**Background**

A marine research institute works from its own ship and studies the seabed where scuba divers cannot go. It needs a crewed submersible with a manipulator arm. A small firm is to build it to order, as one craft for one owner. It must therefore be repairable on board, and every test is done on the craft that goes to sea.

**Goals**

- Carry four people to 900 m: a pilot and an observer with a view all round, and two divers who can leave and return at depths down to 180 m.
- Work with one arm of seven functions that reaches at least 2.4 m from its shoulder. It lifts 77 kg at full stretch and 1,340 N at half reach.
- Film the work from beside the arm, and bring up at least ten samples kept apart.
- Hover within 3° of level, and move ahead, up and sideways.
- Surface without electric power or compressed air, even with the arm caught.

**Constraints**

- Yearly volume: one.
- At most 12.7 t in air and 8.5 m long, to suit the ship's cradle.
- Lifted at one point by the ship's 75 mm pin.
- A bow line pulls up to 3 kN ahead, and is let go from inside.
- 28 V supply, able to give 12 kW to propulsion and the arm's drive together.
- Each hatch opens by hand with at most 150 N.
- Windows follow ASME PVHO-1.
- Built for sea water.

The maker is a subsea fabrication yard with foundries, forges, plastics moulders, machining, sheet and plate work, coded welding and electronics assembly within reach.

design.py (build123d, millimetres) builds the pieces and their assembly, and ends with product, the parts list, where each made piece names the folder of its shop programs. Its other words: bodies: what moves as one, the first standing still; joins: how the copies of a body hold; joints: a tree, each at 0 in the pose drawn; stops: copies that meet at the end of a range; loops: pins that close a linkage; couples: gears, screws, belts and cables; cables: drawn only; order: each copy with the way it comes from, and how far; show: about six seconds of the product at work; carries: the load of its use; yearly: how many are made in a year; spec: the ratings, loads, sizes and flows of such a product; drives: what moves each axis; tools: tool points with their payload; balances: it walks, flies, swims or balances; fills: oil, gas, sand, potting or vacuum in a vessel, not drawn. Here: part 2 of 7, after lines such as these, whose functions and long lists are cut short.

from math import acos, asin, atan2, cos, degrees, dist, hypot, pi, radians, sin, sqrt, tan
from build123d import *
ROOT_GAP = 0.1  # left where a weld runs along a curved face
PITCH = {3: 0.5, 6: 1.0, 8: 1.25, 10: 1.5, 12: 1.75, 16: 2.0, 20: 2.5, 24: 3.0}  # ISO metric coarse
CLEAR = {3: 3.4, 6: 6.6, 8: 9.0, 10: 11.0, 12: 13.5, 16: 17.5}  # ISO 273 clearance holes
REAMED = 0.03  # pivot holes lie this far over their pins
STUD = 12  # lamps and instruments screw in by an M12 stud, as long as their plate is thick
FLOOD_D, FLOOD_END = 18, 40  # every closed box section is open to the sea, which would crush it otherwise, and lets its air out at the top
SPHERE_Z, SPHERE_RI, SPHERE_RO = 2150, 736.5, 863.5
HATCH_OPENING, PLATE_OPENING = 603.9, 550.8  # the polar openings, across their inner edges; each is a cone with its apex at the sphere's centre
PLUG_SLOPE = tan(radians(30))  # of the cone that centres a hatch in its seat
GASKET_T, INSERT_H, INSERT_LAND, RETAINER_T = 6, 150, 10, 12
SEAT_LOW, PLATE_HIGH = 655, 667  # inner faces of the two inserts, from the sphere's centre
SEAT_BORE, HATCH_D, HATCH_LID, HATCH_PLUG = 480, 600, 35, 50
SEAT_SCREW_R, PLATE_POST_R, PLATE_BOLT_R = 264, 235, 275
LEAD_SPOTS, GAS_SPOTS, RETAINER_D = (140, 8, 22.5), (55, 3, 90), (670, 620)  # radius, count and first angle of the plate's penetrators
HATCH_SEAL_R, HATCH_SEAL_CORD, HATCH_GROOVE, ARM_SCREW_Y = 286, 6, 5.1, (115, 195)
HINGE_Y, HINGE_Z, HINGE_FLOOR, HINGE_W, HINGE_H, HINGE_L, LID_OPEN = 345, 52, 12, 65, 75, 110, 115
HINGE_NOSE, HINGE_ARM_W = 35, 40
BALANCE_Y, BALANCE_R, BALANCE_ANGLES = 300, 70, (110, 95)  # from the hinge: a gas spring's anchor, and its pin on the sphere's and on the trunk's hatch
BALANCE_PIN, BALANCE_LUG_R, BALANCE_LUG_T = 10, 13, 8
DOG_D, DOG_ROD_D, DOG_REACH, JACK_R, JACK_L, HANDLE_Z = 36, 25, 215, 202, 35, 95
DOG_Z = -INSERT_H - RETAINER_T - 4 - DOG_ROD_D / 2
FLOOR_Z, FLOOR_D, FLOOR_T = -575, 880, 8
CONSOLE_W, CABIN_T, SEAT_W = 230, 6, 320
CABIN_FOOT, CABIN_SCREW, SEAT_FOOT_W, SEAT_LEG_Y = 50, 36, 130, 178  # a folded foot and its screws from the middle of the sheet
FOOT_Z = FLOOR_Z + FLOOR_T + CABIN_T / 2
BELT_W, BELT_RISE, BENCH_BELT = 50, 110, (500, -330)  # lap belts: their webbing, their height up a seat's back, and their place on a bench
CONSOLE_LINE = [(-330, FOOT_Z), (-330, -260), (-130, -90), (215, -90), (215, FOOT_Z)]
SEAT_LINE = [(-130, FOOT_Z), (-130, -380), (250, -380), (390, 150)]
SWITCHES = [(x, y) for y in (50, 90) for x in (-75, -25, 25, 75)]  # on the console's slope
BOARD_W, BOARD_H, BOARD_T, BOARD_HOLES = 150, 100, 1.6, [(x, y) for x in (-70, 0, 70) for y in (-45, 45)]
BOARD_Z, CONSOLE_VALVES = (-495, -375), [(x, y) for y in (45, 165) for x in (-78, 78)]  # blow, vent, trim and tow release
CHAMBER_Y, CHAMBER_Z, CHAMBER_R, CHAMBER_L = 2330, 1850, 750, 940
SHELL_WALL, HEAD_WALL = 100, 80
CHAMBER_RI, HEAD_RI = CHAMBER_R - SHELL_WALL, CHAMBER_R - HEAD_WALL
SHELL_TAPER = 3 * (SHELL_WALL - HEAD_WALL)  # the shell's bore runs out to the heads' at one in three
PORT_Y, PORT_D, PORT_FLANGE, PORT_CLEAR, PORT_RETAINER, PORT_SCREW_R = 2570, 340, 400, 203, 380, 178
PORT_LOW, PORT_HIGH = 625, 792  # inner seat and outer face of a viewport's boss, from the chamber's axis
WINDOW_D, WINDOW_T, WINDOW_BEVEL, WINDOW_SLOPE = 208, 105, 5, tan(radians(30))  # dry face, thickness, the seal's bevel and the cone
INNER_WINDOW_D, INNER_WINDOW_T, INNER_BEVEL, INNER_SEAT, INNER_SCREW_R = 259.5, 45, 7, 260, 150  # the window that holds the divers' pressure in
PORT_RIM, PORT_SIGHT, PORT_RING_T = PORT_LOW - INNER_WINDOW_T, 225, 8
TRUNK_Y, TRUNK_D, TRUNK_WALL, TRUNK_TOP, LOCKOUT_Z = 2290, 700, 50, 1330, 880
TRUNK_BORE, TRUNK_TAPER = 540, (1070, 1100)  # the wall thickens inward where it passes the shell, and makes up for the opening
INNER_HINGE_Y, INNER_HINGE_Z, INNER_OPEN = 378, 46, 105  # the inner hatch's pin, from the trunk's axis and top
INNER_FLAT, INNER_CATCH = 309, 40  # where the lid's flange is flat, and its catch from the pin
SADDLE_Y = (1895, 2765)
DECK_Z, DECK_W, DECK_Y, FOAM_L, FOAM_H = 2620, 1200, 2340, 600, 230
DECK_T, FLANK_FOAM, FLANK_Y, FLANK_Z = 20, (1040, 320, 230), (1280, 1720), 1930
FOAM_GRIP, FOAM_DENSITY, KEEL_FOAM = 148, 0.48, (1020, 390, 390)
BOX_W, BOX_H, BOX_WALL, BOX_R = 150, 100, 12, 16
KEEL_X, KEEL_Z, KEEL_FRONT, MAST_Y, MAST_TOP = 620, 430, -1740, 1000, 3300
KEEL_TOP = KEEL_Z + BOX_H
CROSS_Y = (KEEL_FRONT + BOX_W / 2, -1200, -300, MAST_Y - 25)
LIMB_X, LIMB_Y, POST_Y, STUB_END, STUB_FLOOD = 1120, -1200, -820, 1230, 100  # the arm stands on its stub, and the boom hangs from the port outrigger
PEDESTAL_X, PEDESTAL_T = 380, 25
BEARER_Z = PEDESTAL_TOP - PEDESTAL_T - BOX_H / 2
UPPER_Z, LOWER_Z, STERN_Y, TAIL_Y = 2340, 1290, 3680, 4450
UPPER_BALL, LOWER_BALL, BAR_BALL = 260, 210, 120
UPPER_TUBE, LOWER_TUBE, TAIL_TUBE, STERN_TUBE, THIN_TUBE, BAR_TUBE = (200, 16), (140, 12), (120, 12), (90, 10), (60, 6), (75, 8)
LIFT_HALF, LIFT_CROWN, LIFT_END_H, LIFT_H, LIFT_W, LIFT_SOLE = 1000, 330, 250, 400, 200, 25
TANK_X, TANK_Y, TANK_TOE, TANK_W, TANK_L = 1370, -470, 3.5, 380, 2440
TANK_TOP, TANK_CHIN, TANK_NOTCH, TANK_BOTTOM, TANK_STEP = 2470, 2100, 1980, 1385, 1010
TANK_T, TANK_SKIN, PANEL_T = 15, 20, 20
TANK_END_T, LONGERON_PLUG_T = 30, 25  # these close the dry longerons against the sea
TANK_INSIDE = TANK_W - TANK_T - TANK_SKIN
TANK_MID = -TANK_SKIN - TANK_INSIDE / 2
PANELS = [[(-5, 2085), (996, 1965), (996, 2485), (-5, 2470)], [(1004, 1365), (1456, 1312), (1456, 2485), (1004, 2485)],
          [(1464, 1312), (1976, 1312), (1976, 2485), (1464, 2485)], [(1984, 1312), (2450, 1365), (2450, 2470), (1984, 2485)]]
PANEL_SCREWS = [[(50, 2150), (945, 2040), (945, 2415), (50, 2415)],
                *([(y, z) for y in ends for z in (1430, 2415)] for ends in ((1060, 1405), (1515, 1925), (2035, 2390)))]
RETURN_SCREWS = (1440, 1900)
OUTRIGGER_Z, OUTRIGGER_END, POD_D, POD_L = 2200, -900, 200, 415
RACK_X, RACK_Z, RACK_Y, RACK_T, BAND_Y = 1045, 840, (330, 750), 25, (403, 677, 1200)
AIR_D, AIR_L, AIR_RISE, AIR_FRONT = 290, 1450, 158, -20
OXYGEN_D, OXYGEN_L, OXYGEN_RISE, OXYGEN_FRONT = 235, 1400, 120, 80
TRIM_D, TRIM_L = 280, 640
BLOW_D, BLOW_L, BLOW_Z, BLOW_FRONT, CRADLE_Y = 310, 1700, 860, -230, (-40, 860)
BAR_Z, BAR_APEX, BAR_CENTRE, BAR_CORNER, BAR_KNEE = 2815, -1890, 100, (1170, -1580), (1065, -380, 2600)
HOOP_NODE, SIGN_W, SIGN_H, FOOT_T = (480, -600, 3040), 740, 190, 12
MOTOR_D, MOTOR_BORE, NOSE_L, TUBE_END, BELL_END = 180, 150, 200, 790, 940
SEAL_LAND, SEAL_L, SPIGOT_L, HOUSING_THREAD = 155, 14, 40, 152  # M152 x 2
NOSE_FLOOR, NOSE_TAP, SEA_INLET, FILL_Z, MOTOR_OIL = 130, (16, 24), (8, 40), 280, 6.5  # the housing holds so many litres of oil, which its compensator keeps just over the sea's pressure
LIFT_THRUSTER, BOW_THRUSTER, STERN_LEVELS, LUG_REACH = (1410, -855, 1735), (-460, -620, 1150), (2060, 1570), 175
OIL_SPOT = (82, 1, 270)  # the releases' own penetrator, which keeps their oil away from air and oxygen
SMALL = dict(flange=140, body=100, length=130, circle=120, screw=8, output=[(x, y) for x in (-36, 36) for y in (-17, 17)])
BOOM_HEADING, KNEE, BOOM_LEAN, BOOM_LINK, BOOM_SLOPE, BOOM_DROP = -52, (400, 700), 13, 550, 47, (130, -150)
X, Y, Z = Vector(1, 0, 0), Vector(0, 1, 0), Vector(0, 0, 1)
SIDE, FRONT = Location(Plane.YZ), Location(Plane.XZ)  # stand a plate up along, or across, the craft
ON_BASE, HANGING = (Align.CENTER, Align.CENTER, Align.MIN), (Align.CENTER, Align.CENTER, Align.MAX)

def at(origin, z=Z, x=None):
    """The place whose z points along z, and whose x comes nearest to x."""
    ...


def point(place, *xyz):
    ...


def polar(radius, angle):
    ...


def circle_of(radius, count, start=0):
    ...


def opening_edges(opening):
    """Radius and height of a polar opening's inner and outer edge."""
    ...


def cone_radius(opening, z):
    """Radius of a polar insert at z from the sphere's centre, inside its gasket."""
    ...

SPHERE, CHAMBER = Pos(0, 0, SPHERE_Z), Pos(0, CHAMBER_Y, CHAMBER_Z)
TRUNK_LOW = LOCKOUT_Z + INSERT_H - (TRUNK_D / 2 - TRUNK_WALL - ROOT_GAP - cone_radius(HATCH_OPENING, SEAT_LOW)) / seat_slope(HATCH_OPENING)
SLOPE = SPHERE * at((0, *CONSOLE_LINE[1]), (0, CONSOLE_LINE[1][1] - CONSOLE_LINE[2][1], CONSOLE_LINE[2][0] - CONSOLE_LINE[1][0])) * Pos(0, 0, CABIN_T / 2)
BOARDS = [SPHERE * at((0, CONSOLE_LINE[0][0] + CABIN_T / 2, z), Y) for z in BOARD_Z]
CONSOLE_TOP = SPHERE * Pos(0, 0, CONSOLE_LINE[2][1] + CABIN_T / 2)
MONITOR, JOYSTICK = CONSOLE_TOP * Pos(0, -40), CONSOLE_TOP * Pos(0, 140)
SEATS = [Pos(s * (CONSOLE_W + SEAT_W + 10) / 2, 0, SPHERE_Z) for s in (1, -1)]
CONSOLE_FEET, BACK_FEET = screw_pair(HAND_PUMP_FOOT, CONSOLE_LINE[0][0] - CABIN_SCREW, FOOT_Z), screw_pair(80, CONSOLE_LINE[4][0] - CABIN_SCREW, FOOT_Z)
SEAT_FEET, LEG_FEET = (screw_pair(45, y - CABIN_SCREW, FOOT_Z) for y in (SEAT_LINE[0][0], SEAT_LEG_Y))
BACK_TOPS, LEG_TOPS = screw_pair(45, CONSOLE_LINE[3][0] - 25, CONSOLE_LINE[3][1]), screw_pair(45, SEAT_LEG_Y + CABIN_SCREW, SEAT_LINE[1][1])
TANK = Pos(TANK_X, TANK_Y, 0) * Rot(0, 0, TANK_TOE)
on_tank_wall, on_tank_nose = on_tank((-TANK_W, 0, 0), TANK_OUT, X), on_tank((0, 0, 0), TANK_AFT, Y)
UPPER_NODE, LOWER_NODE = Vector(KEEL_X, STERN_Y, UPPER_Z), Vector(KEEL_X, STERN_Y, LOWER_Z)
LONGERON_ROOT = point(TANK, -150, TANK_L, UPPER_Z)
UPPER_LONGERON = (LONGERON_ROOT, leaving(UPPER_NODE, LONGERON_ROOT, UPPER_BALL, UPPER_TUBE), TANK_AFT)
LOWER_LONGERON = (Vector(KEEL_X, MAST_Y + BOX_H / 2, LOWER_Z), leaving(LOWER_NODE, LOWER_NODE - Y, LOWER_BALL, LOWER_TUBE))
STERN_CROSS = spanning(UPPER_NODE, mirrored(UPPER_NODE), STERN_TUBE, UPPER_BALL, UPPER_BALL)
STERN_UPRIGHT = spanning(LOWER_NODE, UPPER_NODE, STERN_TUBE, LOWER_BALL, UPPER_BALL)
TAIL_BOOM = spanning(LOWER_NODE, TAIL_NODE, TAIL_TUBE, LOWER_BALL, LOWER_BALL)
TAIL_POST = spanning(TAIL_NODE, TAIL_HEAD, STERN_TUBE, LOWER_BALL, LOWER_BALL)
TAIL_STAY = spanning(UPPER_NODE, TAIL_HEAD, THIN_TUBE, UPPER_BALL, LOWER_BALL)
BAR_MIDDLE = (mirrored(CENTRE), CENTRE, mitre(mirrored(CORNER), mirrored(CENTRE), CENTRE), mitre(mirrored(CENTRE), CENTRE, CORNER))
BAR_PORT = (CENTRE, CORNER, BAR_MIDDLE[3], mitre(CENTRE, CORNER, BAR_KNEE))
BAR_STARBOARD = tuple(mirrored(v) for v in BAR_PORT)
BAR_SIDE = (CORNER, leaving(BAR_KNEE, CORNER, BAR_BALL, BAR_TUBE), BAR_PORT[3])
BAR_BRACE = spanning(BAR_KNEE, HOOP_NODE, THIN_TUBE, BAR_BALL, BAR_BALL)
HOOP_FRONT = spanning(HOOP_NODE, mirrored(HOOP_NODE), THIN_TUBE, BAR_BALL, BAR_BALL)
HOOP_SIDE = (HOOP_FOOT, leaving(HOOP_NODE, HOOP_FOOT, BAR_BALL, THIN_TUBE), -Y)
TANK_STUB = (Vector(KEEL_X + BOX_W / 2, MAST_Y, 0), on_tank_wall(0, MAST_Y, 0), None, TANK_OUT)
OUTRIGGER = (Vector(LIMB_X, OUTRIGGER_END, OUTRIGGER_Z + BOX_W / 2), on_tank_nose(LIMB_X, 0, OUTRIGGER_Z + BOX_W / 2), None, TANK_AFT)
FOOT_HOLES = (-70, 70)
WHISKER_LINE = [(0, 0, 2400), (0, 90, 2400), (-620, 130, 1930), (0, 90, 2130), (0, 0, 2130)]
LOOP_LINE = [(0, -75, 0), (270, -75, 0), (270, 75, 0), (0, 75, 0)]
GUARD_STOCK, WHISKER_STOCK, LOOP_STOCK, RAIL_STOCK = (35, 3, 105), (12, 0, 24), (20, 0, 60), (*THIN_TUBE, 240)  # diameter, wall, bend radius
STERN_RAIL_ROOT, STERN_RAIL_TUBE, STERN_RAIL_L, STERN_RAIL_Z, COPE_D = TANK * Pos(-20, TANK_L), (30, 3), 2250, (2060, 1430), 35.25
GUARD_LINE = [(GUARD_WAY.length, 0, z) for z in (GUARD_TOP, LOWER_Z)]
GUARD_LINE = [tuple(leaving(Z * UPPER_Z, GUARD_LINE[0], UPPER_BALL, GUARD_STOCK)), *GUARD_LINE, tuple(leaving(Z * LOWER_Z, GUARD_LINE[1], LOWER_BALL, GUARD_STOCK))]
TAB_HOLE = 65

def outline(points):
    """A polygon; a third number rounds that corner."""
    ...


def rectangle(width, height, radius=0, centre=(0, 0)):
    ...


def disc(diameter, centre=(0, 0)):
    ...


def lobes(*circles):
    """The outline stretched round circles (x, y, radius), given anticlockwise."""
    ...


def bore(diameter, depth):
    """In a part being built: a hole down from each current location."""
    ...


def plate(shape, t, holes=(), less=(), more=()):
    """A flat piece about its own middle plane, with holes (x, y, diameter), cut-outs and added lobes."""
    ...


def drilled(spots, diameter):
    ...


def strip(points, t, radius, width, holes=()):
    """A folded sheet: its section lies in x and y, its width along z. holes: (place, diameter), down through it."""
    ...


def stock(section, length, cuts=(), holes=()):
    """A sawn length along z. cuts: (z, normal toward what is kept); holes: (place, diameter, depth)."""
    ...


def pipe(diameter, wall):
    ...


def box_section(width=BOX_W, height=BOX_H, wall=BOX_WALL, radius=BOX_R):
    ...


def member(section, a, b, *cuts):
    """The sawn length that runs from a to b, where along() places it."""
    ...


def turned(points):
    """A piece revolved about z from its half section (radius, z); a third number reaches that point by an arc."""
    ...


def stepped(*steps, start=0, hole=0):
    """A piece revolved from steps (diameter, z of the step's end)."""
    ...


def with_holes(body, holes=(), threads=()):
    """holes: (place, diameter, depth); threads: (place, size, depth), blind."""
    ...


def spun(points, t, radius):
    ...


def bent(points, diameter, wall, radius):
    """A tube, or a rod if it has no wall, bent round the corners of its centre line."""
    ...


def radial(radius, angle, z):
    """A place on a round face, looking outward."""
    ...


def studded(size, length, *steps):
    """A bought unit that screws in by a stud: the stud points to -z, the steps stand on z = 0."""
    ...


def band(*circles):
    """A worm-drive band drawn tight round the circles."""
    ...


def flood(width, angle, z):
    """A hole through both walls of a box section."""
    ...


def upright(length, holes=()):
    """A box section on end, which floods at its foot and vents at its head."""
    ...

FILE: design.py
def make_tank_stub():
    return with_holes(member(box_section(BOX_H, BOX_W), *TANK_STUB), [flood(BOX_W, 90, 100)])


def make_pedestal_leg():
    return upright(BEARER_Z - BOX_H / 2 - KEEL_TOP)


def make_pedestal_bearer():
    return stock(box_section(), MAST_Y - CROSS_Y[2])


def make_pedestal_ring():
    """Carries the penetration plate; its tongue carries the bow thruster."""
    tongue = outline([(-60, -300), (-20, BOW_THRUSTER[1] - 40, 30), (260, BOW_THRUSTER[1] - 40, 30), (280, -250)])
    return plate(disc(860), PEDESTAL_T, [(0, 0, 420), *drilled(circle_of(PLATE_BOLT_R, 6), CLEAR[16])], more=[tongue])


def make_upper_longeron():
    return member(pipe(*UPPER_TUBE), *UPPER_LONGERON)


def make_lower_longeron():
    return member(pipe(*LOWER_TUBE), *LOWER_LONGERON)


def make_longeron_plug():
    """Welded flush into the lower longeron's forward end, where it backs the mast's wall"""
    return stepped((LOWER_TUBE[0] - 2 * (LOWER_TUBE[1] + ROOT_GAP), LONGERON_PLUG_T))


def make_stern_cross():
    return member(pipe(*STERN_TUBE), *STERN_CROSS)


def make_stern_upright():
    return member(pipe(*STERN_TUBE), *STERN_UPRIGHT)


def make_tail_boom():
    return member(pipe(*TAIL_TUBE), *TAIL_BOOM)


def make_tail_post():
    return member(pipe(*STERN_TUBE), *TAIL_POST)


def make_tail_stay():
    return member(pipe(*THIN_TUBE), *TAIL_STAY)


def node(ball, stub, reach):
    """A ball on which square-cut tubes seat at any angle, with a stub along z."""
    r = ball / 2
    return turned([(0, -r), (r, 0, -r), (stub / 2, sqrt(r**2 - stub**2 / 4), -r), (stub / 2, reach - 2), (stub / 2 - 2, reach), (0, reach)])


def make_upper_node():
    return node(UPPER_BALL, 110, 180)


def make_lower_node():
    return node(LOWER_BALL, 110, 145)


def make_stern_guard():
    """A hoop round the shrouds, from the upper node to the lower."""
    return bent(GUARD_LINE, *GUARD_STOCK)


def make_stern_rail():
    """From the ballast tank to the hoop, to which it is coped."""
    with BuildPart() as part:
        add(stock(pipe(*STERN_RAIL_TUBE), STERN_RAIL_L - 11))
        with Locations((0, 0, STERN_RAIL_L)):
            Cylinder(COPE_D / 2, 2 * COPE_D, rotation=(0, 90, 0), mode=Mode.SUBTRACT)
    return part.part


def make_whisker():
    """Keeps lines off the starboard quarter."""
    return bent(WHISKER_LINE, *WHISKER_STOCK)


def make_rack_post():
    return upright(RACK_Z - RACK_T / 2 - KEEL_TOP)


def make_rack_arm():
    return plate(outline([(KEEL_X - BOX_W / 2, -60), (RACK_X - TAIL_TUBE[0] / 2, -60), (RACK_X - TAIL_TUBE[0] / 2, 60), (KEEL_X - BOX_W / 2, 60)]), RACK_T)


def make_rack_rail():
    return stock(pipe(*TAIL_TUBE), 1200)


def flask(diameter, length):
    """A gas cylinder with its valve, nose at z = 0."""
    r = diameter / 2
    return turned([(0, 0), (r, r, -r), (r, length - r), (25, length - r + sqrt(r**2 - 625), -r), (25, length + 25), (16, length + 25), (16, length + 70), (0, length + 70)])


def rack_spots(diameter, rise, side):
    reach = sqrt(((diameter + TAIL_TUBE[0]) / 2 + 0.05) ** 2 - rise**2)
    return [(side * reach, side * up * rise, diameter / 2) for up in (-1, 1)]


AIR_SPOTS, OXYGEN_SPOTS = rack_spots(AIR_D, AIR_RISE, -1), rack_spots(OXYGEN_D, OXYGEN_RISE, 1)
TRIM_Y = (BOX_H + TRIM_D) / 2 + 0.05


def make_rack_band():
    return band(*AIR_SPOTS, *OXYGEN_SPOTS)


LUG_DROP, LUG_D = 200, 40
BLOW_SPOTS = [(k * (BLOW_D + 2), 0, BLOW_D / 2) for k in (-1, 0, 1)]


def make_blow_band():
    """Under water the cylinder would float; the band draws it down toward a lug on the cradle."""
    return band((0, -LUG_DROP, LUG_D / 2), BLOW_SPOTS[1])


def make_band_lug():
    return stock(disc(LUG_D), 40)


def make_cylinder_cradle():
    """Stands across the keels, and the cables pass under it"""
    w, low = KEEL_X + 50, KEEL_TOP - BLOW_Z
    shape = outline([(-w, low), (100 - w, low), (170 - w, low + 90, 20), (w - 170, low + 90, 20), (w - 100, low), (w, low), (530, -60), (-530, -60)])
    return plate(shape, 12, [(x, 0, BLOW_D + 0.1) for x, _, _ in BLOW_SPOTS])


def make_trim_band():
    x, y = BOX_W / 2 - BOX_R, BOX_R - BOX_H / 2
    return band((-x, y, BOX_R), (x, y, BOX_R), (0, TRIM_Y, TRIM_D / 2))


def lift_line(inset):
    return [(-LIFT_HALF + inset, LIFT_SOLE), (-LIFT_HALF + inset, LIFT_END_H - inset), (-LIFT_CROWN, LIFT_H - inset),
            (LIFT_CROWN, LIFT_H - inset), (LIFT_HALF - inset, LIFT_END_H - inset), (LIFT_HALF - inset, LIFT_SOLE)]


def make_lift_sole():
    return plate(rectangle(2 * LIFT_HALF, LIFT_W), LIFT_SOLE, drilled([(x, 0) for x in (-850, 850)], FLOOD_D))


def make_lift_web():
    return plate(outline(lift_line(0)), 12)


def make_lift_cap():
    """Half of the beam's top, from its end up to the eye."""
    return strip([(25, LIFT_H - 6), *lift_line(6)[3:]], 12, 25, LIFT_W - 24, [(at((LIFT_CROWN / 2, LIFT_H, 0), Y), FLOOD_D)])


def make_lift_eye():
    return plate(outline([(-88, LIFT_SOLE), (88, LIFT_SOLE), (88, LIFT_H + 170, 85), (-88, LIFT_H + 170, 85)]), 50, [(0, LIFT_H + 85, 80)])


def make_fender_loop():
    return bent(LOOP_LINE, *LOOP_STOCK)


def make_antenna_base():
    return plate(rectangle(120, 90, 15), STUD, [(0, 0, STUD)])


def make_antenna():
    return studded(STUD, STUD, (70, 120), (45, 520))


# ---------------------------------------------------------------- ballast tanks
TANK_OUTLINE = [(0, TANK_CHIN), (TANK_STEP, TANK_NOTCH), (TANK_STEP, TANK_BOTTOM), (TANK_L, TANK_BOTTOM), (TANK_L, TANK_TOP), (0, TANK_TOP)]
VENT_AT, PINGER_AT, STEP_Y = 1250, (-110, 1120), 1720


def make_tank_skin():
    return plate(outline(TANK_OUTLINE), TANK_SKIN, drilled([s for screws in PANEL_SCREWS for s in screws], 8))


def make_tank_wall():
    return plate(outline(TANK_OUTLINE), TANK_T, [(y, FLANK_Z + z, 12) for y in FLANK_Y for z in FOAM_BOLTS])


def make_tank_roof():
    knee = point(TANK.inverse(), *BAR_KNEE)
    feet = [(knee.X, knee.Y + y) for y in FOOT_HOLES]
    return plate(rectangle(TANK_INSIDE, TANK_L, centre=(TANK_MID, TANK_L / 2)), TANK_SKIN, [(TANK_MID, VENT_AT, 24), *drilled(feet, 12)])


def make_tank_nose():
    h = TANK_T / 2
    line = [(h, TANK_TOP - TANK_SKIN), (h, TANK_CHIN + h), (TANK_STEP + h, TANK_NOTCH + h), (TANK_STEP + h, TANK_BOTTOM)]
    return strip(line, TANK_T, 32, TANK_INSIDE, [(at((TANK_STEP, z, 0), -X), 8) for z in RETURN_SCREWS])


def make_tank_floor():
    """Open to the sea by three flood holes."""
    front, aft = TANK_STEP + TANK_T, TANK_L - TANK_END_T
    floods = drilled([(TANK_MID, y) for y in (1330, 2080, 2290)], 130)
    return plate(rectangle(TANK_INSIDE, aft - front, centre=(TANK_MID, (front + aft) / 2)), TANK_SKIN, [*floods, (*PINGER_AT, 16)])


def make_tank_end():
    return plate(rectangle(TANK_INSIDE, TANK_TOP - TANK_SKIN - TANK_BOTTOM), TANK_END_T)


def side_panel(k):
    return plate(outline([(*p, 18) for p in PANELS[k]]), PANEL_T, drilled(PANEL_SCREWS[k], CLEAR[8]))


def make_nose_panel():
    return side_panel(0)


def make_fore_panel():
    return side_panel(1)


def make_middle_panel():
    return side_panel(2)


def make_aft_panel():
    return side_panel(3)


def make_return_panel():
    shape = outline([(TANK_MID - 35, 1370, 18), (-2, 1370, 18), (-2, 1955, 18), (TANK_MID - 35, 1955, 18)])
    return plate(shape, PANEL_T, drilled([(TANK_MID, z) for z in RETURN_SCREWS], CLEAR[8]))


def make_vent_valve():
    return studded(24, TANK_SKIN, (110, 25), (80, 70))


def make_pinger():
    """A can that lies fore and aft on an upright stalk."""
    with BuildPart() as part:
        add(studded(16, TANK_SKIN, (40, 140)))
        with Locations(Pos(0, 0, 195) * Rot(90, 0, 0)):
            Cylinder(65, 460)
        chamfer(part.edges().filter_by(GeomType.CIRCLE).filter_by(lambda e: abs(e.radius - 65) < 0.1), 14)
    return part.part


def make_foot_step():
    return stock(box_section(400, 180, 8, 55), 200)


def make_outrigger():
    return with_holes(member(box_section(BOX_H, BOX_W), *OUTRIGGER), [flood(BOX_H, 0, 250)])


def actuator_screws(size, turn=0):
    return circle_of(size["circle"] / 2, 4, 45 + turn)


def make_outrigger_shelf():
    """Ties the outrigger to the tank and to the deck post, and carries the boom's actuator."""
    root = [on_tank_nose(x, 0, 0) for x in (1010, 1340)]
    shape = outline([(LIMB_X - 80, LIMB_Y - 80, 70), (LIMB_X + 80, LIMB_Y - 80, 70), (LIMB_X + 80, -760), (root[1].X, root[1].Y), (root[0].X, root[0].Y)])
    return plate(shape, 12, [(LIMB_X + x, LIMB_Y + y, 8) for x, y in actuator_screws(SMALL, BOOM_HEADING)])


def make_bow_pod():
    """The streamlined buffer on each outrigger, bored out from behind."""
    r = POD_D / 2
    return turned([(0, 0), (30, 16, -36), (r, 215, -330), (r, 345), (r - 12, POD_L), (30, POD_L), (30, 270), (0, 270)])


def make_deck_post():
    return stock(pipe(*THIN_TUBE), OUTRIGGER_Z - 12 - KEEL_TOP)


# ---------------------------------------------------------------- pilot sphere
def hemisphere(opening):
    inner, outer = opening_edges(opening)
    return turned([(SPHERE_RO, 0), (*outer, -SPHERE_RO), inner, (SPHERE_RI, 0, SPHERE_RI)])


def gasket_section(opening):
    edges = opening_edges(opening)
    return [*edges, *((cone_radius(opening, z), z) for _, z in edges[::-1])]


def make_hatch_gasket():
    return turned(gasket_section(HATCH_OPENING))


def make_plate_gasket():
    return turned(gasket_section(PLATE_OPENING))


def on_acrylic(radius, r):
    return r, sqrt(radius**2 - r**2)


def retainer_bed(opening, face, diameter):
    """Fills the wedge between a retainer and the acrylic."""
    inner, r = opening_edges(opening)[0], diameter / 2 - 5
    return turned([(inner[0], face), (r, face), on_acrylic(SPHERE_RI, r), (*inner, -SPHERE_RI)])


def edge_seal(opening, face):
    """The fillet of potting compound that keeps an insert tight until the sea presses it home."""
    outer, top = opening_edges(opening)[1], face + INSERT_H - INSERT_LAND
    return turned([(cone_radius(opening, outer[1]), outer[1]), outer, (*on_acrylic(SPHERE_RO, outer[0] + 20), SPHERE_RO), (cone_radius(opening, top), top)])


PLUG_R = SEAT_BORE / 2 + HATCH_PLUG * PLUG_SLOPE
HATCH_GLAND = [(HATCH_SEAL_R + out, z) for out, z in ((2.8, 0), (5, -HATCH_GROOVE), (-4.4, -HATCH_GROOVE), (-2.2, 0))]  # a dovetail keeps the ring in while the hatch is open


def make_hatch_seat():
    """Its top face lies on z = 0, with the groove of the face seal."""
    r, rim = SEAT_BORE / 2, cone_radius(HATCH_OPENING, SEAT_LOW + INSERT_H - INSERT_LAND)
    body = turned([(r, -INSERT_H), (cone_radius(HATCH_OPENING, SEAT_LOW), -INSERT_H), (rim, -INSERT_LAND), (rim, 0), *HATCH_GLAND, (PLUG_R, 0), (r, -HATCH_PLUG)])
    return with_holes(body, threads=[(at((*p, -INSERT_H), -Z), 10, 22) for p in circle_of(SEAT_SCREW_R, 6)])


def make_hatch():
    """Its flange bears on the seat, and its cone centres it. It lifts with 130 N at most, as a gas spring balances it."""
    r = DOG_D / 2
    body = turned([(r, -HATCH_PLUG), (SEAT_BORE / 2 - 0.5, -HATCH_PLUG), (PLUG_R - 0.5, 0), (HATCH_D / 2, 0), (HATCH_D / 2, HATCH_LID), (r, HATCH_LID)])
    return with_holes(body, threads=[(Pos(0, y, HATCH_LID), 12, 22) for y in ARM_SCREW_Y])


def dog_ring(diameter):
    """The dog rod turns in under its two tabs."""
    opening = plate(disc(SEAT_BORE), 1, less=[rectangle(90, 120, 20, (0, s * 250)) for s in (1, -1)]).faces().sort_by(Axis.Z)[-1]
    return plate(disc(diameter), RETAINER_T, drilled(circle_of(SEAT_SCREW_R, 6), CLEAR[10]), less=[Pos(0, 0, -0.5) * opening])


def make_hatch_retainer():
    return dog_ring(RETAINER_D[0])


def make_trunk_dog_ring():
    return dog_ring(580)


def hinge_channel(length, *pins):
    """A channel whose floor stops the hinge arm's heel well past the lid's dead centre."""
    w, t = HINGE_W / 2, HINGE_FLOOR
    section = outline([(-w, 0), (w, 0), (w, HINGE_H), (w - t, HINGE_H), (w - t, t), (t - w, t), (t - w, HINGE_H), (-w, HINGE_H)])
    return stock(section, length, holes=[(at((w, HINGE_Z, length - HINGE_NOSE - y), X), 16 + REAMED, HINGE_W) for y in pins])


HATCH_BRACKET_L, HINGE_HEEL = HINGE_NOSE + BALANCE_Y + 25, Vector(polar(HINGE_Z - HINGE_FLOOR, LID_OPEN - 90))
HINGE_SPUR, HINGE_NECK = HINGE_HEEL + polar(34, LID_OPEN), Vector(-40, 22)


def make_hinge_bracket():
    return hinge_channel(HINGE_L, 0)


def make_hatch_bracket():
    """It runs on aft of the hinge, and anchors the gas spring that lies in it"""
    return hinge_channel(HATCH_BRACKET_L, 0, BALANCE_Y)


def hinge_arm(sole, reach):
    """About its pin; the sole lies on the lid, and the heel meets the bracket's floor."""
    (heel, spur, neck), low = ((p.X, p.Y) for p in (HINGE_HEEL, HINGE_SPUR, HINGE_NECK)), sole - HINGE_Z
    shape = outline([(-reach, low), (-62, low), (-44, max(low, -22)), (20, -24, 10), heel, (*spur, 4), neck, (-125, low + 22), (-reach, low + 22, 10)])
    return plate(shape, HINGE_ARM_W, [(0, 0, 16 + REAMED)])


def make_hatch_arm():
    return with_holes(hinge_arm(HATCH_LID, 260), [(at((y - HINGE_Y, HATCH_LID + 22 - HINGE_Z, 0), Y), CLEAR[12], 22) for y in ARM_SCREW_Y])


def make_hatch_lug():
    """A pair on the back of each hatch arm takes the gas spring's eye"""
    (fore, aft), r = (polar(BALANCE_R, angle) for angle in BALANCE_ANGLES), BALANCE_LUG_R
    toe = HINGE_NECK + (HINGE_SPUR - HINGE_NECK).normalized() * 55
    shape = outline([(HINGE_NECK.X, HINGE_NECK.Y), (toe.X, toe.Y), (aft[0] + r, aft[1] + r, r), (fore[0] - r, fore[1] + r, r)])
    return plate(shape, BALANCE_LUG_T, drilled([fore, aft], BALANCE_PIN - REAMED))


DOG_END = DOG_Z - DOG_ROD_D / 2 - 10
DOG_SCREWS = [at((0, 0, DOG_END), -Z), Pos(0, 0, HANDLE_Z + 18)]


def make_dog_shaft():
    r, head, seal = DOG_D / 2 - 0.04, DOG_D / 2 + 9, (-22, -18)
    root = DOG_D / 2 - 2.4
    body = turned([(0, DOG_END), (r - 1, DOG_END), (r - 0.2, DOG_END + 1), (r - 0.2, -HATCH_PLUG - 18), (r, -HATCH_PLUG - 16), (r, seal[0]), (root, seal[0]), (root, seal[1]), (r, seal[1]),
                   (r, HATCH_LID), (head, HATCH_LID), (head, HANDLE_Z + 16), (head - 2, HANDLE_Z + 18), (0, HANDLE_Z + 18)])
    return with_holes(body, [(radial(head, 90, DOG_Z), DOG_ROD_D + 0.25, 2 * head), (radial(head, 0, HANDLE_Z), 16.25, 2 * head), *((p, 8, 18) for p in DOG_SCREWS)])


def make_dog_rod():
    """It turns in under the tabs with 4 mm to spare; a jack screw in each end then draws the hatch down on its seal."""
    return stock(disc(DOG_ROD_D), 2 * DOG_REACH, holes=[(radial(DOG_ROD_D / 2, 0, DOG_REACH + s * JACK_R), 10, DOG_ROD_D) for s in (1, -1)])


def make_dog_handle():
    return stock(disc(16), 240)


def make_dog_collar():
    return stepped((60, 15), hole=DOG_D - 0.16)


def make_penetration_plate():
    """Its inner face lies on z = 0."""
    rim = cone_radius(PLATE_OPENING, PLATE_HIGH + INSERT_H - INSERT_LAND)
    body = turned([(0, 0), (0, -INSERT_H), (rim, -INSERT_H), (rim, INSERT_LAND - INSERT_H), (cone_radius(PLATE_OPENING, PLATE_HIGH), 0)])
    under = lambda spots: [at((*p, -INSERT_H), -Z) for p in spots]
    ways = [(p, *size) for p in under(circle_of(*LEAD_SPOTS) + circle_of(*GAS_SPOTS) + circle_of(*OIL_SPOT)) for size in ((21, INSERT_H), (24, 30))]
    return with_holes(body, ways, [*((Pos(*p), 10, 22) for p in circle_of(PLATE_POST_R, 6, 30)), *((p, 16, 34) for p in under(circle_of(PLATE_BOLT_R, 6)))])


def make_plate_retainer():
    return plate(disc(RETAINER_D[1]), RETAINER_T, [(0, 0, 400), *drilled(circle_of(PLATE_POST_R, 6, 30), CLEAR[10])])


FLOOR_POST_H = FLOOR_Z + PLATE_HIGH - RETAINER_T


def make_floor_post():
    """A tommy bar in the cross hole draws it down on the retainer."""
    return with_holes(studded(10, 30, (22, FLOOR_POST_H)), [(radial(11, 0, 25), 6.5, 22)], threads=[(Pos(0, 0, FLOOR_POST_H), 10, 26)])


def make_penetrator():
    return studded(24, 26, (44, 20), (34, 110))


SCRUBBER_Y = 335


def floor_half(way, holes=()):
    """The floor is split across the craft, so that each half passes the hatch on end and lifts off without undoing a lead."""
    feet = [(place * p).position for places, row in (([SPHERE], CONSOLE_FEET + BACK_FEET), (SEATS, SEAT_FEET + LEG_FEET)) for place in places for p in row]
    screwed = [*drilled(circle_of(PLATE_POST_R, 6, 30), CLEAR[10]), *((p.X, p.Y, 6) for p in feet)]
    other_half = rectangle(FLOOR_D + 2, FLOOR_D + 1, centre=(0, -way * FLOOR_D / 2))
    return plate(disc(FLOOR_D), FLOOR_T, [(0, 0, 160), *holes, *(h for h in screwed if h[1] * way > 0)], less=[other_half])


def make_cabin_floor():
    return floor_half(1, [(0, SCRUBBER_Y, 16)])


def make_fore_floor():
    return floor_half(-1)


def cabin_holes(clear, threaded=()):
    """The holes of a folded cabin piece: those under a screw's head, and the tapped ones a sheet further down."""
    return [*((SIDE.inverse() * p, CLEAR[6]) for p in clear), *((SIDE.inverse() * p * Pos(0, 0, -CABIN_T), 6) for p in threaded)]


def make_console():
    """Thruster switches and the stop button sit on its slope, the air valves on its top, the valve boards behind its front."""
    own, (aft, top) = (SPHERE * SIDE).inverse(), CONSOLE_LINE[3]
    holes = [*((SLOPE * Pos(*p), 12) for p in SWITCHES), (SLOPE * Pos(-55, 180), 16), (SLOPE * Pos(55, 180), 16), (MONITOR, 16), (JOYSTICK, 16),
             *((CONSOLE_TOP * Pos(*p), 16) for p in CONSOLE_VALVES), *((board * Pos(*p), 3) for board in BOARDS for p in BOARD_HOLES)]
    line = [(CONSOLE_LINE[0][0] - CABIN_FOOT, FOOT_Z), *CONSOLE_LINE[:3], (aft + CABIN_T / 2, top)]
    return strip(line, CABIN_T, 10, CONSOLE_W, [*((own * p, d) for p, d in holes), *cabin_holes(CONSOLE_FEET + BACK_TOPS)])

def make_console_back():
    """It unscrews, so that the console passes the hatch."""
    aft, under = CONSOLE_LINE[3][0], CONSOLE_LINE[3][1] - CABIN_T
    return strip([(aft - CABIN_FOOT, FOOT_Z), CONSOLE_LINE[4], (aft, under), (aft - 37, under)], CABIN_T, 10, CONSOLE_W, cabin_holes(BACK_FEET, BACK_TOPS))


def make_seat_shell():
    """Its foot is narrower than the seat, to clear the acrylic and the floor's screws."""
    front = SEAT_LINE[0][0]
    shell = strip([(front - CABIN_FOOT, FOOT_Z), *SEAT_LINE], CABIN_T, 10, SEAT_W, cabin_holes(SEAT_FEET + LEG_TOPS))
    with BuildPart() as part:
        add(shell)
        with Locations(*((front, FOOT_Z, s * SEAT_W / 2) for s in (1, -1))):
            Box(3 * CABIN_FOOT, 40, SEAT_W - SEAT_FOOT_W, mode=Mode.SUBTRACT)
    return part.part


def make_seat_leg():
    under = SEAT_LINE[1][1] - CABIN_T
    line = [(SEAT_LEG_Y - CABIN_FOOT, FOOT_Z), (SEAT_LEG_Y, FOOT_Z), (SEAT_LEG_Y, under), (SEAT_LEG_Y + CABIN_FOOT, under)]
    return strip(line, CABIN_T, 10, SEAT_FOOT_W, cabin_holes(LEG_FEET, LEG_TOPS))


def make_cushion():
    return stock(rectangle(SEAT_W - 10, 60, 20), 330)


def make_lap_belt():
    """Drawn buckled tight, round the back of an empty seat or through the slots of a bench"""
    return plate(rectangle(SEAT_W + 4.1, CABIN_T + 4.1), BELT_W, less=[rectangle(SEAT_W + 0.1, CABIN_T + 0.1)])


def make_toggle_switch():
    return studded(12, CABIN_T + 20, (18, 4), (11, 10), (5, 28))


def make_stop_button():
    return studded(16, CABIN_T + 30, (30, 14), (18, 24), (42, 36))


def make_joystick():
    return studded(16, CABIN_T + 20, (60, 25), (14, 70), (34, 140))


def cased(size, *box, stud=8):
    """A bought instrument in a rounded case, on a stud."""
    with BuildPart() as part:
        Box(*box, align=ON_BASE)
        fillet(part.edges().filter_by(Axis.Z), 8)
        Cylinder(size / 2, stud, align=HANGING)
    return part.part


def make_monitor():
    return cased(16, 220, 70, 170)


def make_flowmeter():
    return cased(16, 36, 130, 40)


def make_scrubber():
    return studded(16, 8, (170, 380), (120, 450))


def make_board_spacer():
    return with_holes(studded(3, 6, (5.5, 10)), [(Pos(0, 0, 10), 3, 8)])


def make_valve_board():
    with BuildPart() as part:
        Box(BOARD_W, BOARD_H, BOARD_T, align=ON_BASE)
        with Locations(*BOARD_HOLES):
            Hole(1.6)
    return part.part


# ---------------------------------------------------------------- aft chamber
HEAD_STEPS = 45  # the mandrel's profile runs in steps of two degrees
HEAD_INSIDE = [(0, HEAD_RI), *(polar(HEAD_RI / cos(pi / 4 / HEAD_STEPS), 90 - 90 * (k + 0.5) / HEAD_STEPS) for k in range(HEAD_STEPS)), (HEAD_RI, 0)]
SEAM_GAP = 0.004  # degrees left open at each long seam
SHELL_BORE = [(HEAD_RI, -CHAMBER_L / 2), (CHAMBER_RI, SHELL_TAPER - CHAMBER_L / 2), (CHAMBER_RI, CHAMBER_L / 2 - SHELL_TAPER), (HEAD_RI, CHAMBER_L / 2)]


def make_chamber_head():
    outside = [(r * CHAMBER_R / HEAD_RI, z * CHAMBER_R / HEAD_RI) for r, z in HEAD_INSIDE]
    body = turned(outside + HEAD_INSIDE[::-1])
    return with_holes(body, [(Pos(0, 0, CHAMBER_R), 21, HEAD_WALL + 1), (Pos(0, 0, CHAMBER_R), 24, 32)])


def shell_openings(side):
    """Mouth and diameter of a half shell's bores: one in its crown for a viewport, and one on its lower seam for the trunk."""
    return [(Rot(0, angle, 0) * Pos(0, y - CHAMBER_Y, CHAMBER_R), d + 2 * ROOT_GAP) for angle, y, d in ((0, PORT_Y, PORT_D), (90 * side, TRUNK_Y, TRUNK_D))]


def half_shell(side):
    """A half cylinder of one plate, along y with its crown up.
    Every seam of the hull is welded right through, and radiographed."""
    with BuildPart() as part:
        with BuildSketch(Plane.XY.rotated((0, -SEAM_GAP, 0))):
            Polygon((CHAMBER_R, -CHAMBER_L / 2), (CHAMBER_R, CHAMBER_L / 2), *SHELL_BORE[::-1], align=None)
        revolve(axis=Axis((0, 0, 0), -Y), revolution_arc=180 - 2 * SEAM_GAP)
        for mouth, diameter in shell_openings(side):
            with Locations(mouth):
                bore(diameter, CHAMBER_R / 3)
    return part.part


def make_port_shell():
    return half_shell(1)


def make_starboard_shell():
    return half_shell(-1)


WINDOW_LOW = PORT_HIGH - WINDOW_T
OUTER_PORT_SCREWS, INNER_PORT_SCREWS = [Pos(*p, PORT_HIGH) for p in circle_of(PORT_SCREW_R, 6)], [at((*p, PORT_RIM), -Z) for p in circle_of(INNER_SCREW_R, 6)]


def on_window_cone(z):
    return WINDOW_D / 2 + (z - WINDOW_LOW) * WINDOW_SLOPE, z


def make_viewport_boss():
    """Its cone runs on past the window's dry face, and so still bears the window when the sea has pressed it in."""
    back, throat = CHAMBER_R + 2, WINDOW_LOW - (WINDOW_D - PORT_CLEAR) / 2 / WINDOW_SLOPE
    body = turned([(PORT_CLEAR / 2, PORT_LOW), (INNER_SEAT / 2, PORT_LOW), (INNER_SEAT / 2, PORT_RIM), (PORT_D / 2 - 2, PORT_RIM), (PORT_D / 2, PORT_RIM + 2), (PORT_D / 2, back),
                   (PORT_FLANGE / 2, back), (PORT_FLANGE / 2, back + 20), (PORT_RETAINER / 2, PORT_HIGH), on_window_cone(PORT_HIGH), on_window_cone(throat)])
    return with_holes(body, threads=[(p, 8, 16) for p in OUTER_PORT_SCREWS + INNER_PORT_SCREWS])


def make_viewport_window():
    """A 60 degree conical frustum to ASME PVHO-1. The bevel of its sea edge stands square to the cone, and is the O-ring's gland."""
    edge = on_window_cone(PORT_HIGH - WINDOW_BEVEL)
    return turned([(0, WINDOW_LOW), on_window_cone(WINDOW_LOW), edge, (edge[0] - WINDOW_BEVEL / WINDOW_SLOPE, PORT_HIGH), (0, PORT_HIGH)])


def make_viewport_retainer():
    return plate(disc(PORT_RETAINER), PORT_RING_T, [(0, 0, PORT_SIGHT), *drilled(circle_of(PORT_SCREW_R, 6), CLEAR[8])])


def make_inner_window():
    """A flat disc to ASME PVHO-1, which the chamber's pressure seats in the boss. Its bevel is the O-ring's gland"""
    r = INNER_WINDOW_D / 2
    return turned([(0, PORT_RIM), (r - INNER_BEVEL, PORT_RIM), (r, PORT_RIM + INNER_BEVEL), (r, PORT_LOW), (0, PORT_LOW)])


def make_inner_retainer():
    return plate(disc(PORT_D - 4), PORT_RING_T, [(0, 0, PORT_SIGHT), *drilled(circle_of(INNER_SCREW_R, 6), CLEAR[8])])


TRUNK_INSIDE = [*((TRUNK_D / 2 - TRUNK_WALL, z - TRUNK_LOW) for z in (TRUNK_LOW, TRUNK_TAPER[0])), *((TRUNK_BORE / 2, z - TRUNK_LOW) for z in (TRUNK_TAPER[1], TRUNK_TOP))]


def make_trunk():
    return turned([(TRUNK_D / 2, 0), (TRUNK_D / 2, TRUNK_TOP - TRUNK_LOW), *TRUNK_INSIDE[::-1]])


def make_mating_ring():
    return plate(disc(880), 50, [(0, 0, TRUNK_D + 2 * ROOT_GAP)])


INNER_HATCH_LINE, INNER_SEAL_T = [(0, 12.5), (120, 12.5), (295, 90), (345, 90)], 5


def make_inner_hatch_seal():
    return plate(disc(TRUNK_D - 10), INNER_SEAL_T, [(0, 0, TRUNK_D - 2 * TRUNK_WALL + 20)])


def make_inner_hatch():
    """A hinged lid of 27 kg, which the chamber's pressure seats on its seal while divers decompress"""
    return spun(INNER_HATCH_LINE, 25, 50)


INNER_RISE = INNER_HINGE_Z - INNER_SEAL_T - 25  # of the hinge pin over the lid's flange


def make_inner_hatch_arm():
    """Welded to the lid across its two ends. Its hole leaves 2 mm over the pin, so that the lid can settle as its seal is squeezed"""
    r, root, hole = INNER_RISE, INNER_FLAT - INNER_HINGE_Y, (16 + REAMED) / 2
    shape = outline([(root, -r), (r, -r, r - 1), (r, r, r - 1), (root, r, 8)])
    return plate(shape, HINGE_ARM_W, [(-INNER_CATCH, 0, 8)], less=[lobes((0, 0, hole), (0, 2, hole))])


def make_inner_hatch_lug():
    """A pair on the trunk carries the lid's pin, and stops the lid's flange well past its dead centre"""
    turn, r = 180 - INNER_OPEN, INNER_RISE
    wall = sqrt(TRUNK_D**2 / 4 - (HINGE_W / 2 - HINGE_FLOOR) ** 2) + ROOT_GAP - INNER_HINGE_Y
    stop = [Vector(polar(s, turn)) + polar(n, turn - 90) for s, n in ((60, r), (60, -r), (10, -r))]
    shape = outline([(wall, -130), (22, -50), *((p.X, p.Y) for p in stop), (wall, -INNER_HINGE_Z - 2)])
    return plate(shape, HINGE_FLOOR, [(0, 0, 16 + REAMED), (*polar(INNER_CATCH, turn), STUD)])


def make_inner_hatch_grip():
    """It reaches out beyond the trunk, so that fingers get under it"""
    return plate(outline([(-55, -420, 20), (55, -420, 20), (55, -INNER_FLAT), (-55, -INNER_FLAT)]), 12)


def make_lid_catch():
    """Drawn with its pin pulled back; let go, the pin enters the arm of the open lid"""
    return studded(STUD, STUD, (20, 10), (12, 18), (24, 30))


def make_chamber_saddle():
    low = LOWER_Z - CHAMBER_Z
    shape = outline([(515, low), (KEEL_X + 105, low), (KEEL_X + 105, low + 300), (515, low + 300)])
    return plate(shape, 12, [(0, 0, 2 * CHAMBER_R + 2 * ROOT_GAP), (KEEL_X, low, LOWER_TUBE[0] + 2 * ROOT_GAP)])


def make_chamber_hanger():
    """Hangs the forward saddle on the ballast tank, which balances chamber against bow when the craft is lifted"""
    wall, top = on_tank_wall(0, SADDLE_Y[0] + 6, 0).X, LOWER_Z + 300
    return plate(outline([(KEEL_X + 105, TANK_BOTTOM), (wall, TANK_BOTTOM), (wall, top + 100), (KEEL_X + 105, top)]), 12)


def make_deck_saddle():
    top = DECK_Z - CHAMBER_Z
    return plate(outline([(-420, 590), (420, 590), (DECK_W / 2, top - 30), (DECK_W / 2, top), (-DECK_W / 2, top), (-DECK_W / 2, top - 30)]), 12, [(0, 0, 2 * CHAMBER_R + 2 * ROOT_GAP)])


FOAM_Y, FOAM_BOLTS = [(k - 1.5) * (FOAM_L + 10) for k in range(4)], (-380, 380)


def make_foam_deck():
    """Its front corners tie the chamber's top to the masts."""
    front, aft, w = MAST_Y + BOX_H / 2 - DECK_Y, 2 * FOAM_L, DECK_W / 2
    shape = outline([(-w, front), (w, front), (w, aft, 20), (-w, aft, 20)])
    return plate(shape, DECK_T, [(x, y, 12) for y in FOAM_Y for x in FOAM_BOLTS])


def foam(length, width, height):
    """A block of syntactic foam with two sunk bolt holes."""
    with BuildPart() as part:
        Box(length, width, height, align=ON_BASE)
        chamfer(part.edges().group_by(Axis.Z)[-1], 15)
        with Locations(*((x, 0, height) for x in FOAM_BOLTS)):
            CounterBoreHole(CLEAR[12] / 2, 25, height - FOAM_GRIP)
    return part.part


def make_bench():
    """Its two edges stand on the chamber's wall, and its two slots take a lap belt"""
    x, z, r = 375, BENCH_BELT[1], CHAMBER_RI - 2 * ROOT_GAP
    sheet = strip([(sqrt(r**2 - (z - 3) ** 2), z), (x, z), (x, -sqrt(r**2 - (x + 3) ** 2))], 6, 10, CHAMBER_L - 80)
    with BuildPart() as part:
        add(sheet)
        with Locations(*((BENCH_BELT[0], z, s * (SEAT_W / 2 + 4)) for s in (1, -1))):
            Box(BELT_W + 6, 20, 8, mode=Mode.SUBTRACT)
    return part.part


WALL_FITTINGS = {"valves": [(-140, 70), (-140, -70), (45, 70), (175, -70)], "gauge": (175, 70), "flowmeter": (105, 0), "handset": (-330, 0), "scrubber": (350, 0)}


def make_wall_board():
    spots = [*WALL_FITTINGS["valves"], *(p for name, p in WALL_FITTINGS.items() if name != "valves")]
    return plate(rectangle(CHAMBER_L - 60, 2 * sqrt((CHAMBER_RI - 2 * ROOT_GAP) ** 2 - 622**2)), 8, drilled(spots, 16))


def make_emergency_panel():
    return plate(rectangle(210, 280, 15, (-140, 0)), 3, drilled(WALL_FITTINGS["valves"][:2], CLEAR[16]))


def make_oxygen_panel():
    return plate(rectangle(240, 280, 15, (110, 0)), 3, drilled([*WALL_FITTINGS["valves"][2:], WALL_FITTINGS["gauge"], WALL_FITTINGS["flowmeter"]], CLEAR[16]))


def make_panel_valve():
    with BuildPart() as part:
        add(studded(16, 11, (26, 20)))
        with Locations((0, 0, 20)):
            Box(18, 70, 14, align=ON_BASE)
    return part.part


def make_gauge():
    return studded(16, 11, (63, 28))


def make_handset():
    return cased(16, 60, 220, 55)


def make_canister():
    """A housing with its end caps."""
    return stepped((200, 15), (230, 850), (200, 865))


def canister_drop(tube):
    return tube[0] / 2 + 115.05


CANISTER = at(LONGERON_ROOT, UPPER_NODE - LONGERON_ROOT, (0, 0, -1)) * Pos(0, 0, 150)
LOW_CANISTER = at((KEEL_X, 1480, LOWER_Z), Y, (1, 0, -1))


def canister_band(tube):
    return band((0, 0, tube[0] / 2), (canister_drop(tube), 0, 115))


# ---------------------------------------------------------------- equipment bar
def make_bar_middle():
    return member(pipe(*BAR_TUBE), *BAR_MIDDLE)


def make_bar_port():
    return member(pipe(*BAR_TUBE), *BAR_PORT)


def make_bar_starboard():
    return member(pipe(*BAR_TUBE), *BAR_STARBOARD)


def make_bar_side():
    return member(pipe(*BAR_TUBE), *BAR_SIDE)


def make_bar_brace():
    return member(pipe(*THIN_TUBE), *BAR_BRACE)


def make_hoop_front():
    return member(pipe(*THIN_TUBE), *HOOP_FRONT)


def make_hoop_side():
    return member(pipe(*THIN_TUBE), *HOOP_SIDE)


def make_bar_node():
    return node(BAR_BALL, 50, BAR_KNEE[2] - TANK_TOP - FOOT_T)


def make_bar_foot():
    return plate(rectangle(190, 70, 15), FOOT_T, [(x, 0, CLEAR[12]) for x in FOOT_HOLES])


SIGN = Pos(0, HOOP_NODE[1], HOOP_NODE[2] + THIN_TUBE[0] / 2)


def make_name_board():
    """Folded aft at the top as the sonar's seat."""
    return strip([(0, 0), (0, SIGN_H - 4), (140, SIGN_H - 4)], 8, 12, SIGN_W, [(at((80, SIGN_H, 0), Y), 8)])


def make_sonar():
    with BuildPart() as part:
        add(cased(8, 230, 110, 130))
        with Locations((30, 0, 130)):
            Cylinder(38, 170, align=ON_BASE)
        with Locations((-60, 0, 130)):
            Cylinder(25, 90, align=ON_BASE)
    return part.part


def make_head_seat():
    return plate(outline([(-260, -110, 30), (230, -240, 30), (130, 100, 30), (-200, 100, 30)]), 12, drilled(actuator_screws(SMALL), 8))


HOOK_T, HOOK_BUSH, HOOK_SCREWS, HOOK_SLOT, HOOK_JAW, HOOK_STROKE = 50, 85, (-62, 62), 13, 28.5, 15.9
HOOK_SOCKET, HOOK_BORE = 12.25, 22  # in the far jaw, and of the release's piston
HOOK_RELEASE = at((165, -HOOK_SLOT / 2 - HOOK_JAW, 0), -Y)


def make_tow_hook():
    """The forward half of a split bearing. The tow line's ring, of 12 mm bar, lies in its slot behind the release plunger."""
    h = HOOK_SLOT / 2 + HOOK_JAW
    shape = outline([(0, -80), (40, -80, 10), (100, -h, 20), (200, -h, 10), (200, h, 10), (100, h, 20), (40, 80, 10), (0, 80)])
    body = plate(shape, HOOK_T, [(0, 0, HOOK_BUSH + 0.3)], less=[lobes((140, 0, HOOK_SLOT / 2), (220, 0, HOOK_SLOT / 2))])
    return with_holes(body, [(HOOK_RELEASE, 20, HOOK_JAW), (HOOK_RELEASE, HOOK_SOCKET, 2 * h)], [(at((0, y, 0), -X), 10, 20) for y in HOOK_SCREWS])


def make_hook_cap():
    shape = outline([(0, -80), (0, 80), (-25, 80), (-25, 48, 9), (-60, 30, 15), (-60, -30, 15), (-25, -48, 9), (-25, -80)])
    return with_holes(plate(shape, HOOK_T, [(0, 0, HOOK_BUSH + 0.3)]), [(at((-25, y, 0), -X), CLEAR[10], 25) for y in HOOK_SCREWS])


def make_hook_bush():
    """One half of the bush on which the hook pivots."""
    with BuildPart() as part:
        add(stepped((100, -HOOK_T / 2 - 0.3), (HOOK_BUSH, HOOK_T / 2 + 0.3), (100, HOOK_T / 2 + 6), start=-HOOK_T / 2 - 6, hole=BAR_TUBE[0] + 0.1))
        split(bisect_by=Plane.YZ.offset(0.5))
    return part.part


def make_hook_release():
    back, r = 28 + HOOK_STROKE, HOOK_BORE / 2
    return turned([(6.05, -HOOK_JAW), (10, -HOOK_JAW), (10, 0), (r + 6, 0), (r + 6, 75), (0, 75), (0, back), (r, back), (r, 20), (6.05, 20)])


def make_hook_plunger():
    """Its spring holds it across the slot, with its tip in the far jaw; air draws it back flush."""
    return stepped((12, 20), (HOOK_BORE - 0.1, 28), start=-HOOK_JAW - HOOK_STROKE)


def make_lamp_tab():
    return plate(outline([(0, -35), (TAB_HOLE + 25, -25, 20), (TAB_HOLE + 25, 25, 20), (0, 35)]), STUD, [(TAB_HOLE, 0, STUD)])


def lamp(diameter, length, neck=0):
    """A lamp with a bezel and a sunk glass, on a stalk if it has a neck."""
    r = diameter / 2
    return turned([(0, -STUD), (STUD / 2, -STUD), (STUD / 2, 0), (0.45 * r, 0), (0.45 * r, neck + 5), (0.85 * r, neck + 0.3 * length), (0.85 * r, neck + 0.7 * length), (r, neck + 0.7 * length),
                   (r, neck + length), (0.75 * r, neck + length), (0.75 * r, neck + 0.9 * length), (0, neck + 0.9 * length)])


def make_work_lamp():
    return lamp(105, 125)


def make_arc_lamp():
    return lamp(135, 130)


def make_quarter_lamp():
    return lamp(140, 130, 260)


def make_strobe():
    """A flash tube in a cage."""
    with BuildPart() as part:
        add(studded(STUD, STUD, (40, 45), (135, 58), (95, 175), (50, 205), (135, 228)))
        with Locations((0, 0, 58)), PolarLocations(60, 4, 45):
            Cylinder(5, 147, align=ON_BASE)
    return part.part


# ---------------------------------------------------------------- thruster
def spigot(shoulder, way):
    """Half section of a housing end, from its shoulder: seal land with its groove, relief and thread."""
    land, thread = SEAL_LAND / 2 - 0.05, HOUSING_THREAD / 2
    steps = [(land, 0), (land, 4), (land - 2.45, 4), (land - 2.45, 8), (land, 8), (land, SEAL_L - 1), (thread - 1.5, SEAL_L - 1),
             (thread - 1.5, SEAL_L + 4), (thread, SEAL_L + 4), (thread, SPIGOT_L - 1.5), (thread - 1.5, SPIGOT_L)]
    return [(r, shoulder + way * z) for r, z in steps]


def make_thruster_nose():
    """The sea reaches the compensator's hollow stud through the tip."""
    r = MOTOR_D / 2
    body = turned([(0, 0), (24, 13, -29), (r, NOSE_L - 15, -290), (r, NOSE_L), *spigot(NOSE_L, 1), (55, NOSE_L + SPIGOT_L), (55, NOSE_FLOOR), (0, NOSE_FLOOR)])
    (inlet, reach), core = SEA_INLET, NOSE_TAP[0] - PITCH[NOSE_TAP[0]]
    with BuildPart() as part:
        add(body)
        with Locations((0, 0, NOSE_FLOOR)):
            bore(*NOSE_TAP)
            bore(core, NOSE_FLOOR - reach)
        with Locations((0, 0, reach)):
            CounterSinkHole(inlet / 2, core / 2, reach + 1, 118)
    return part.part


def make_thruster_compensator():
    """Sea and spring press on one side of its rolling diaphragm; the other side is open to the housing's oil. Drawn at half stroke"""
    bore_r = SEA_INLET[0] / 2
    return turned([(bore_r, -20), (8, -20), (8, 0), (50, 0), (50, 160), (15, 160), (15, 155), (46, 155), (46, 100), (0, 100), (0, 90), (46, 90), (46, 8), (bore_r, 8)])
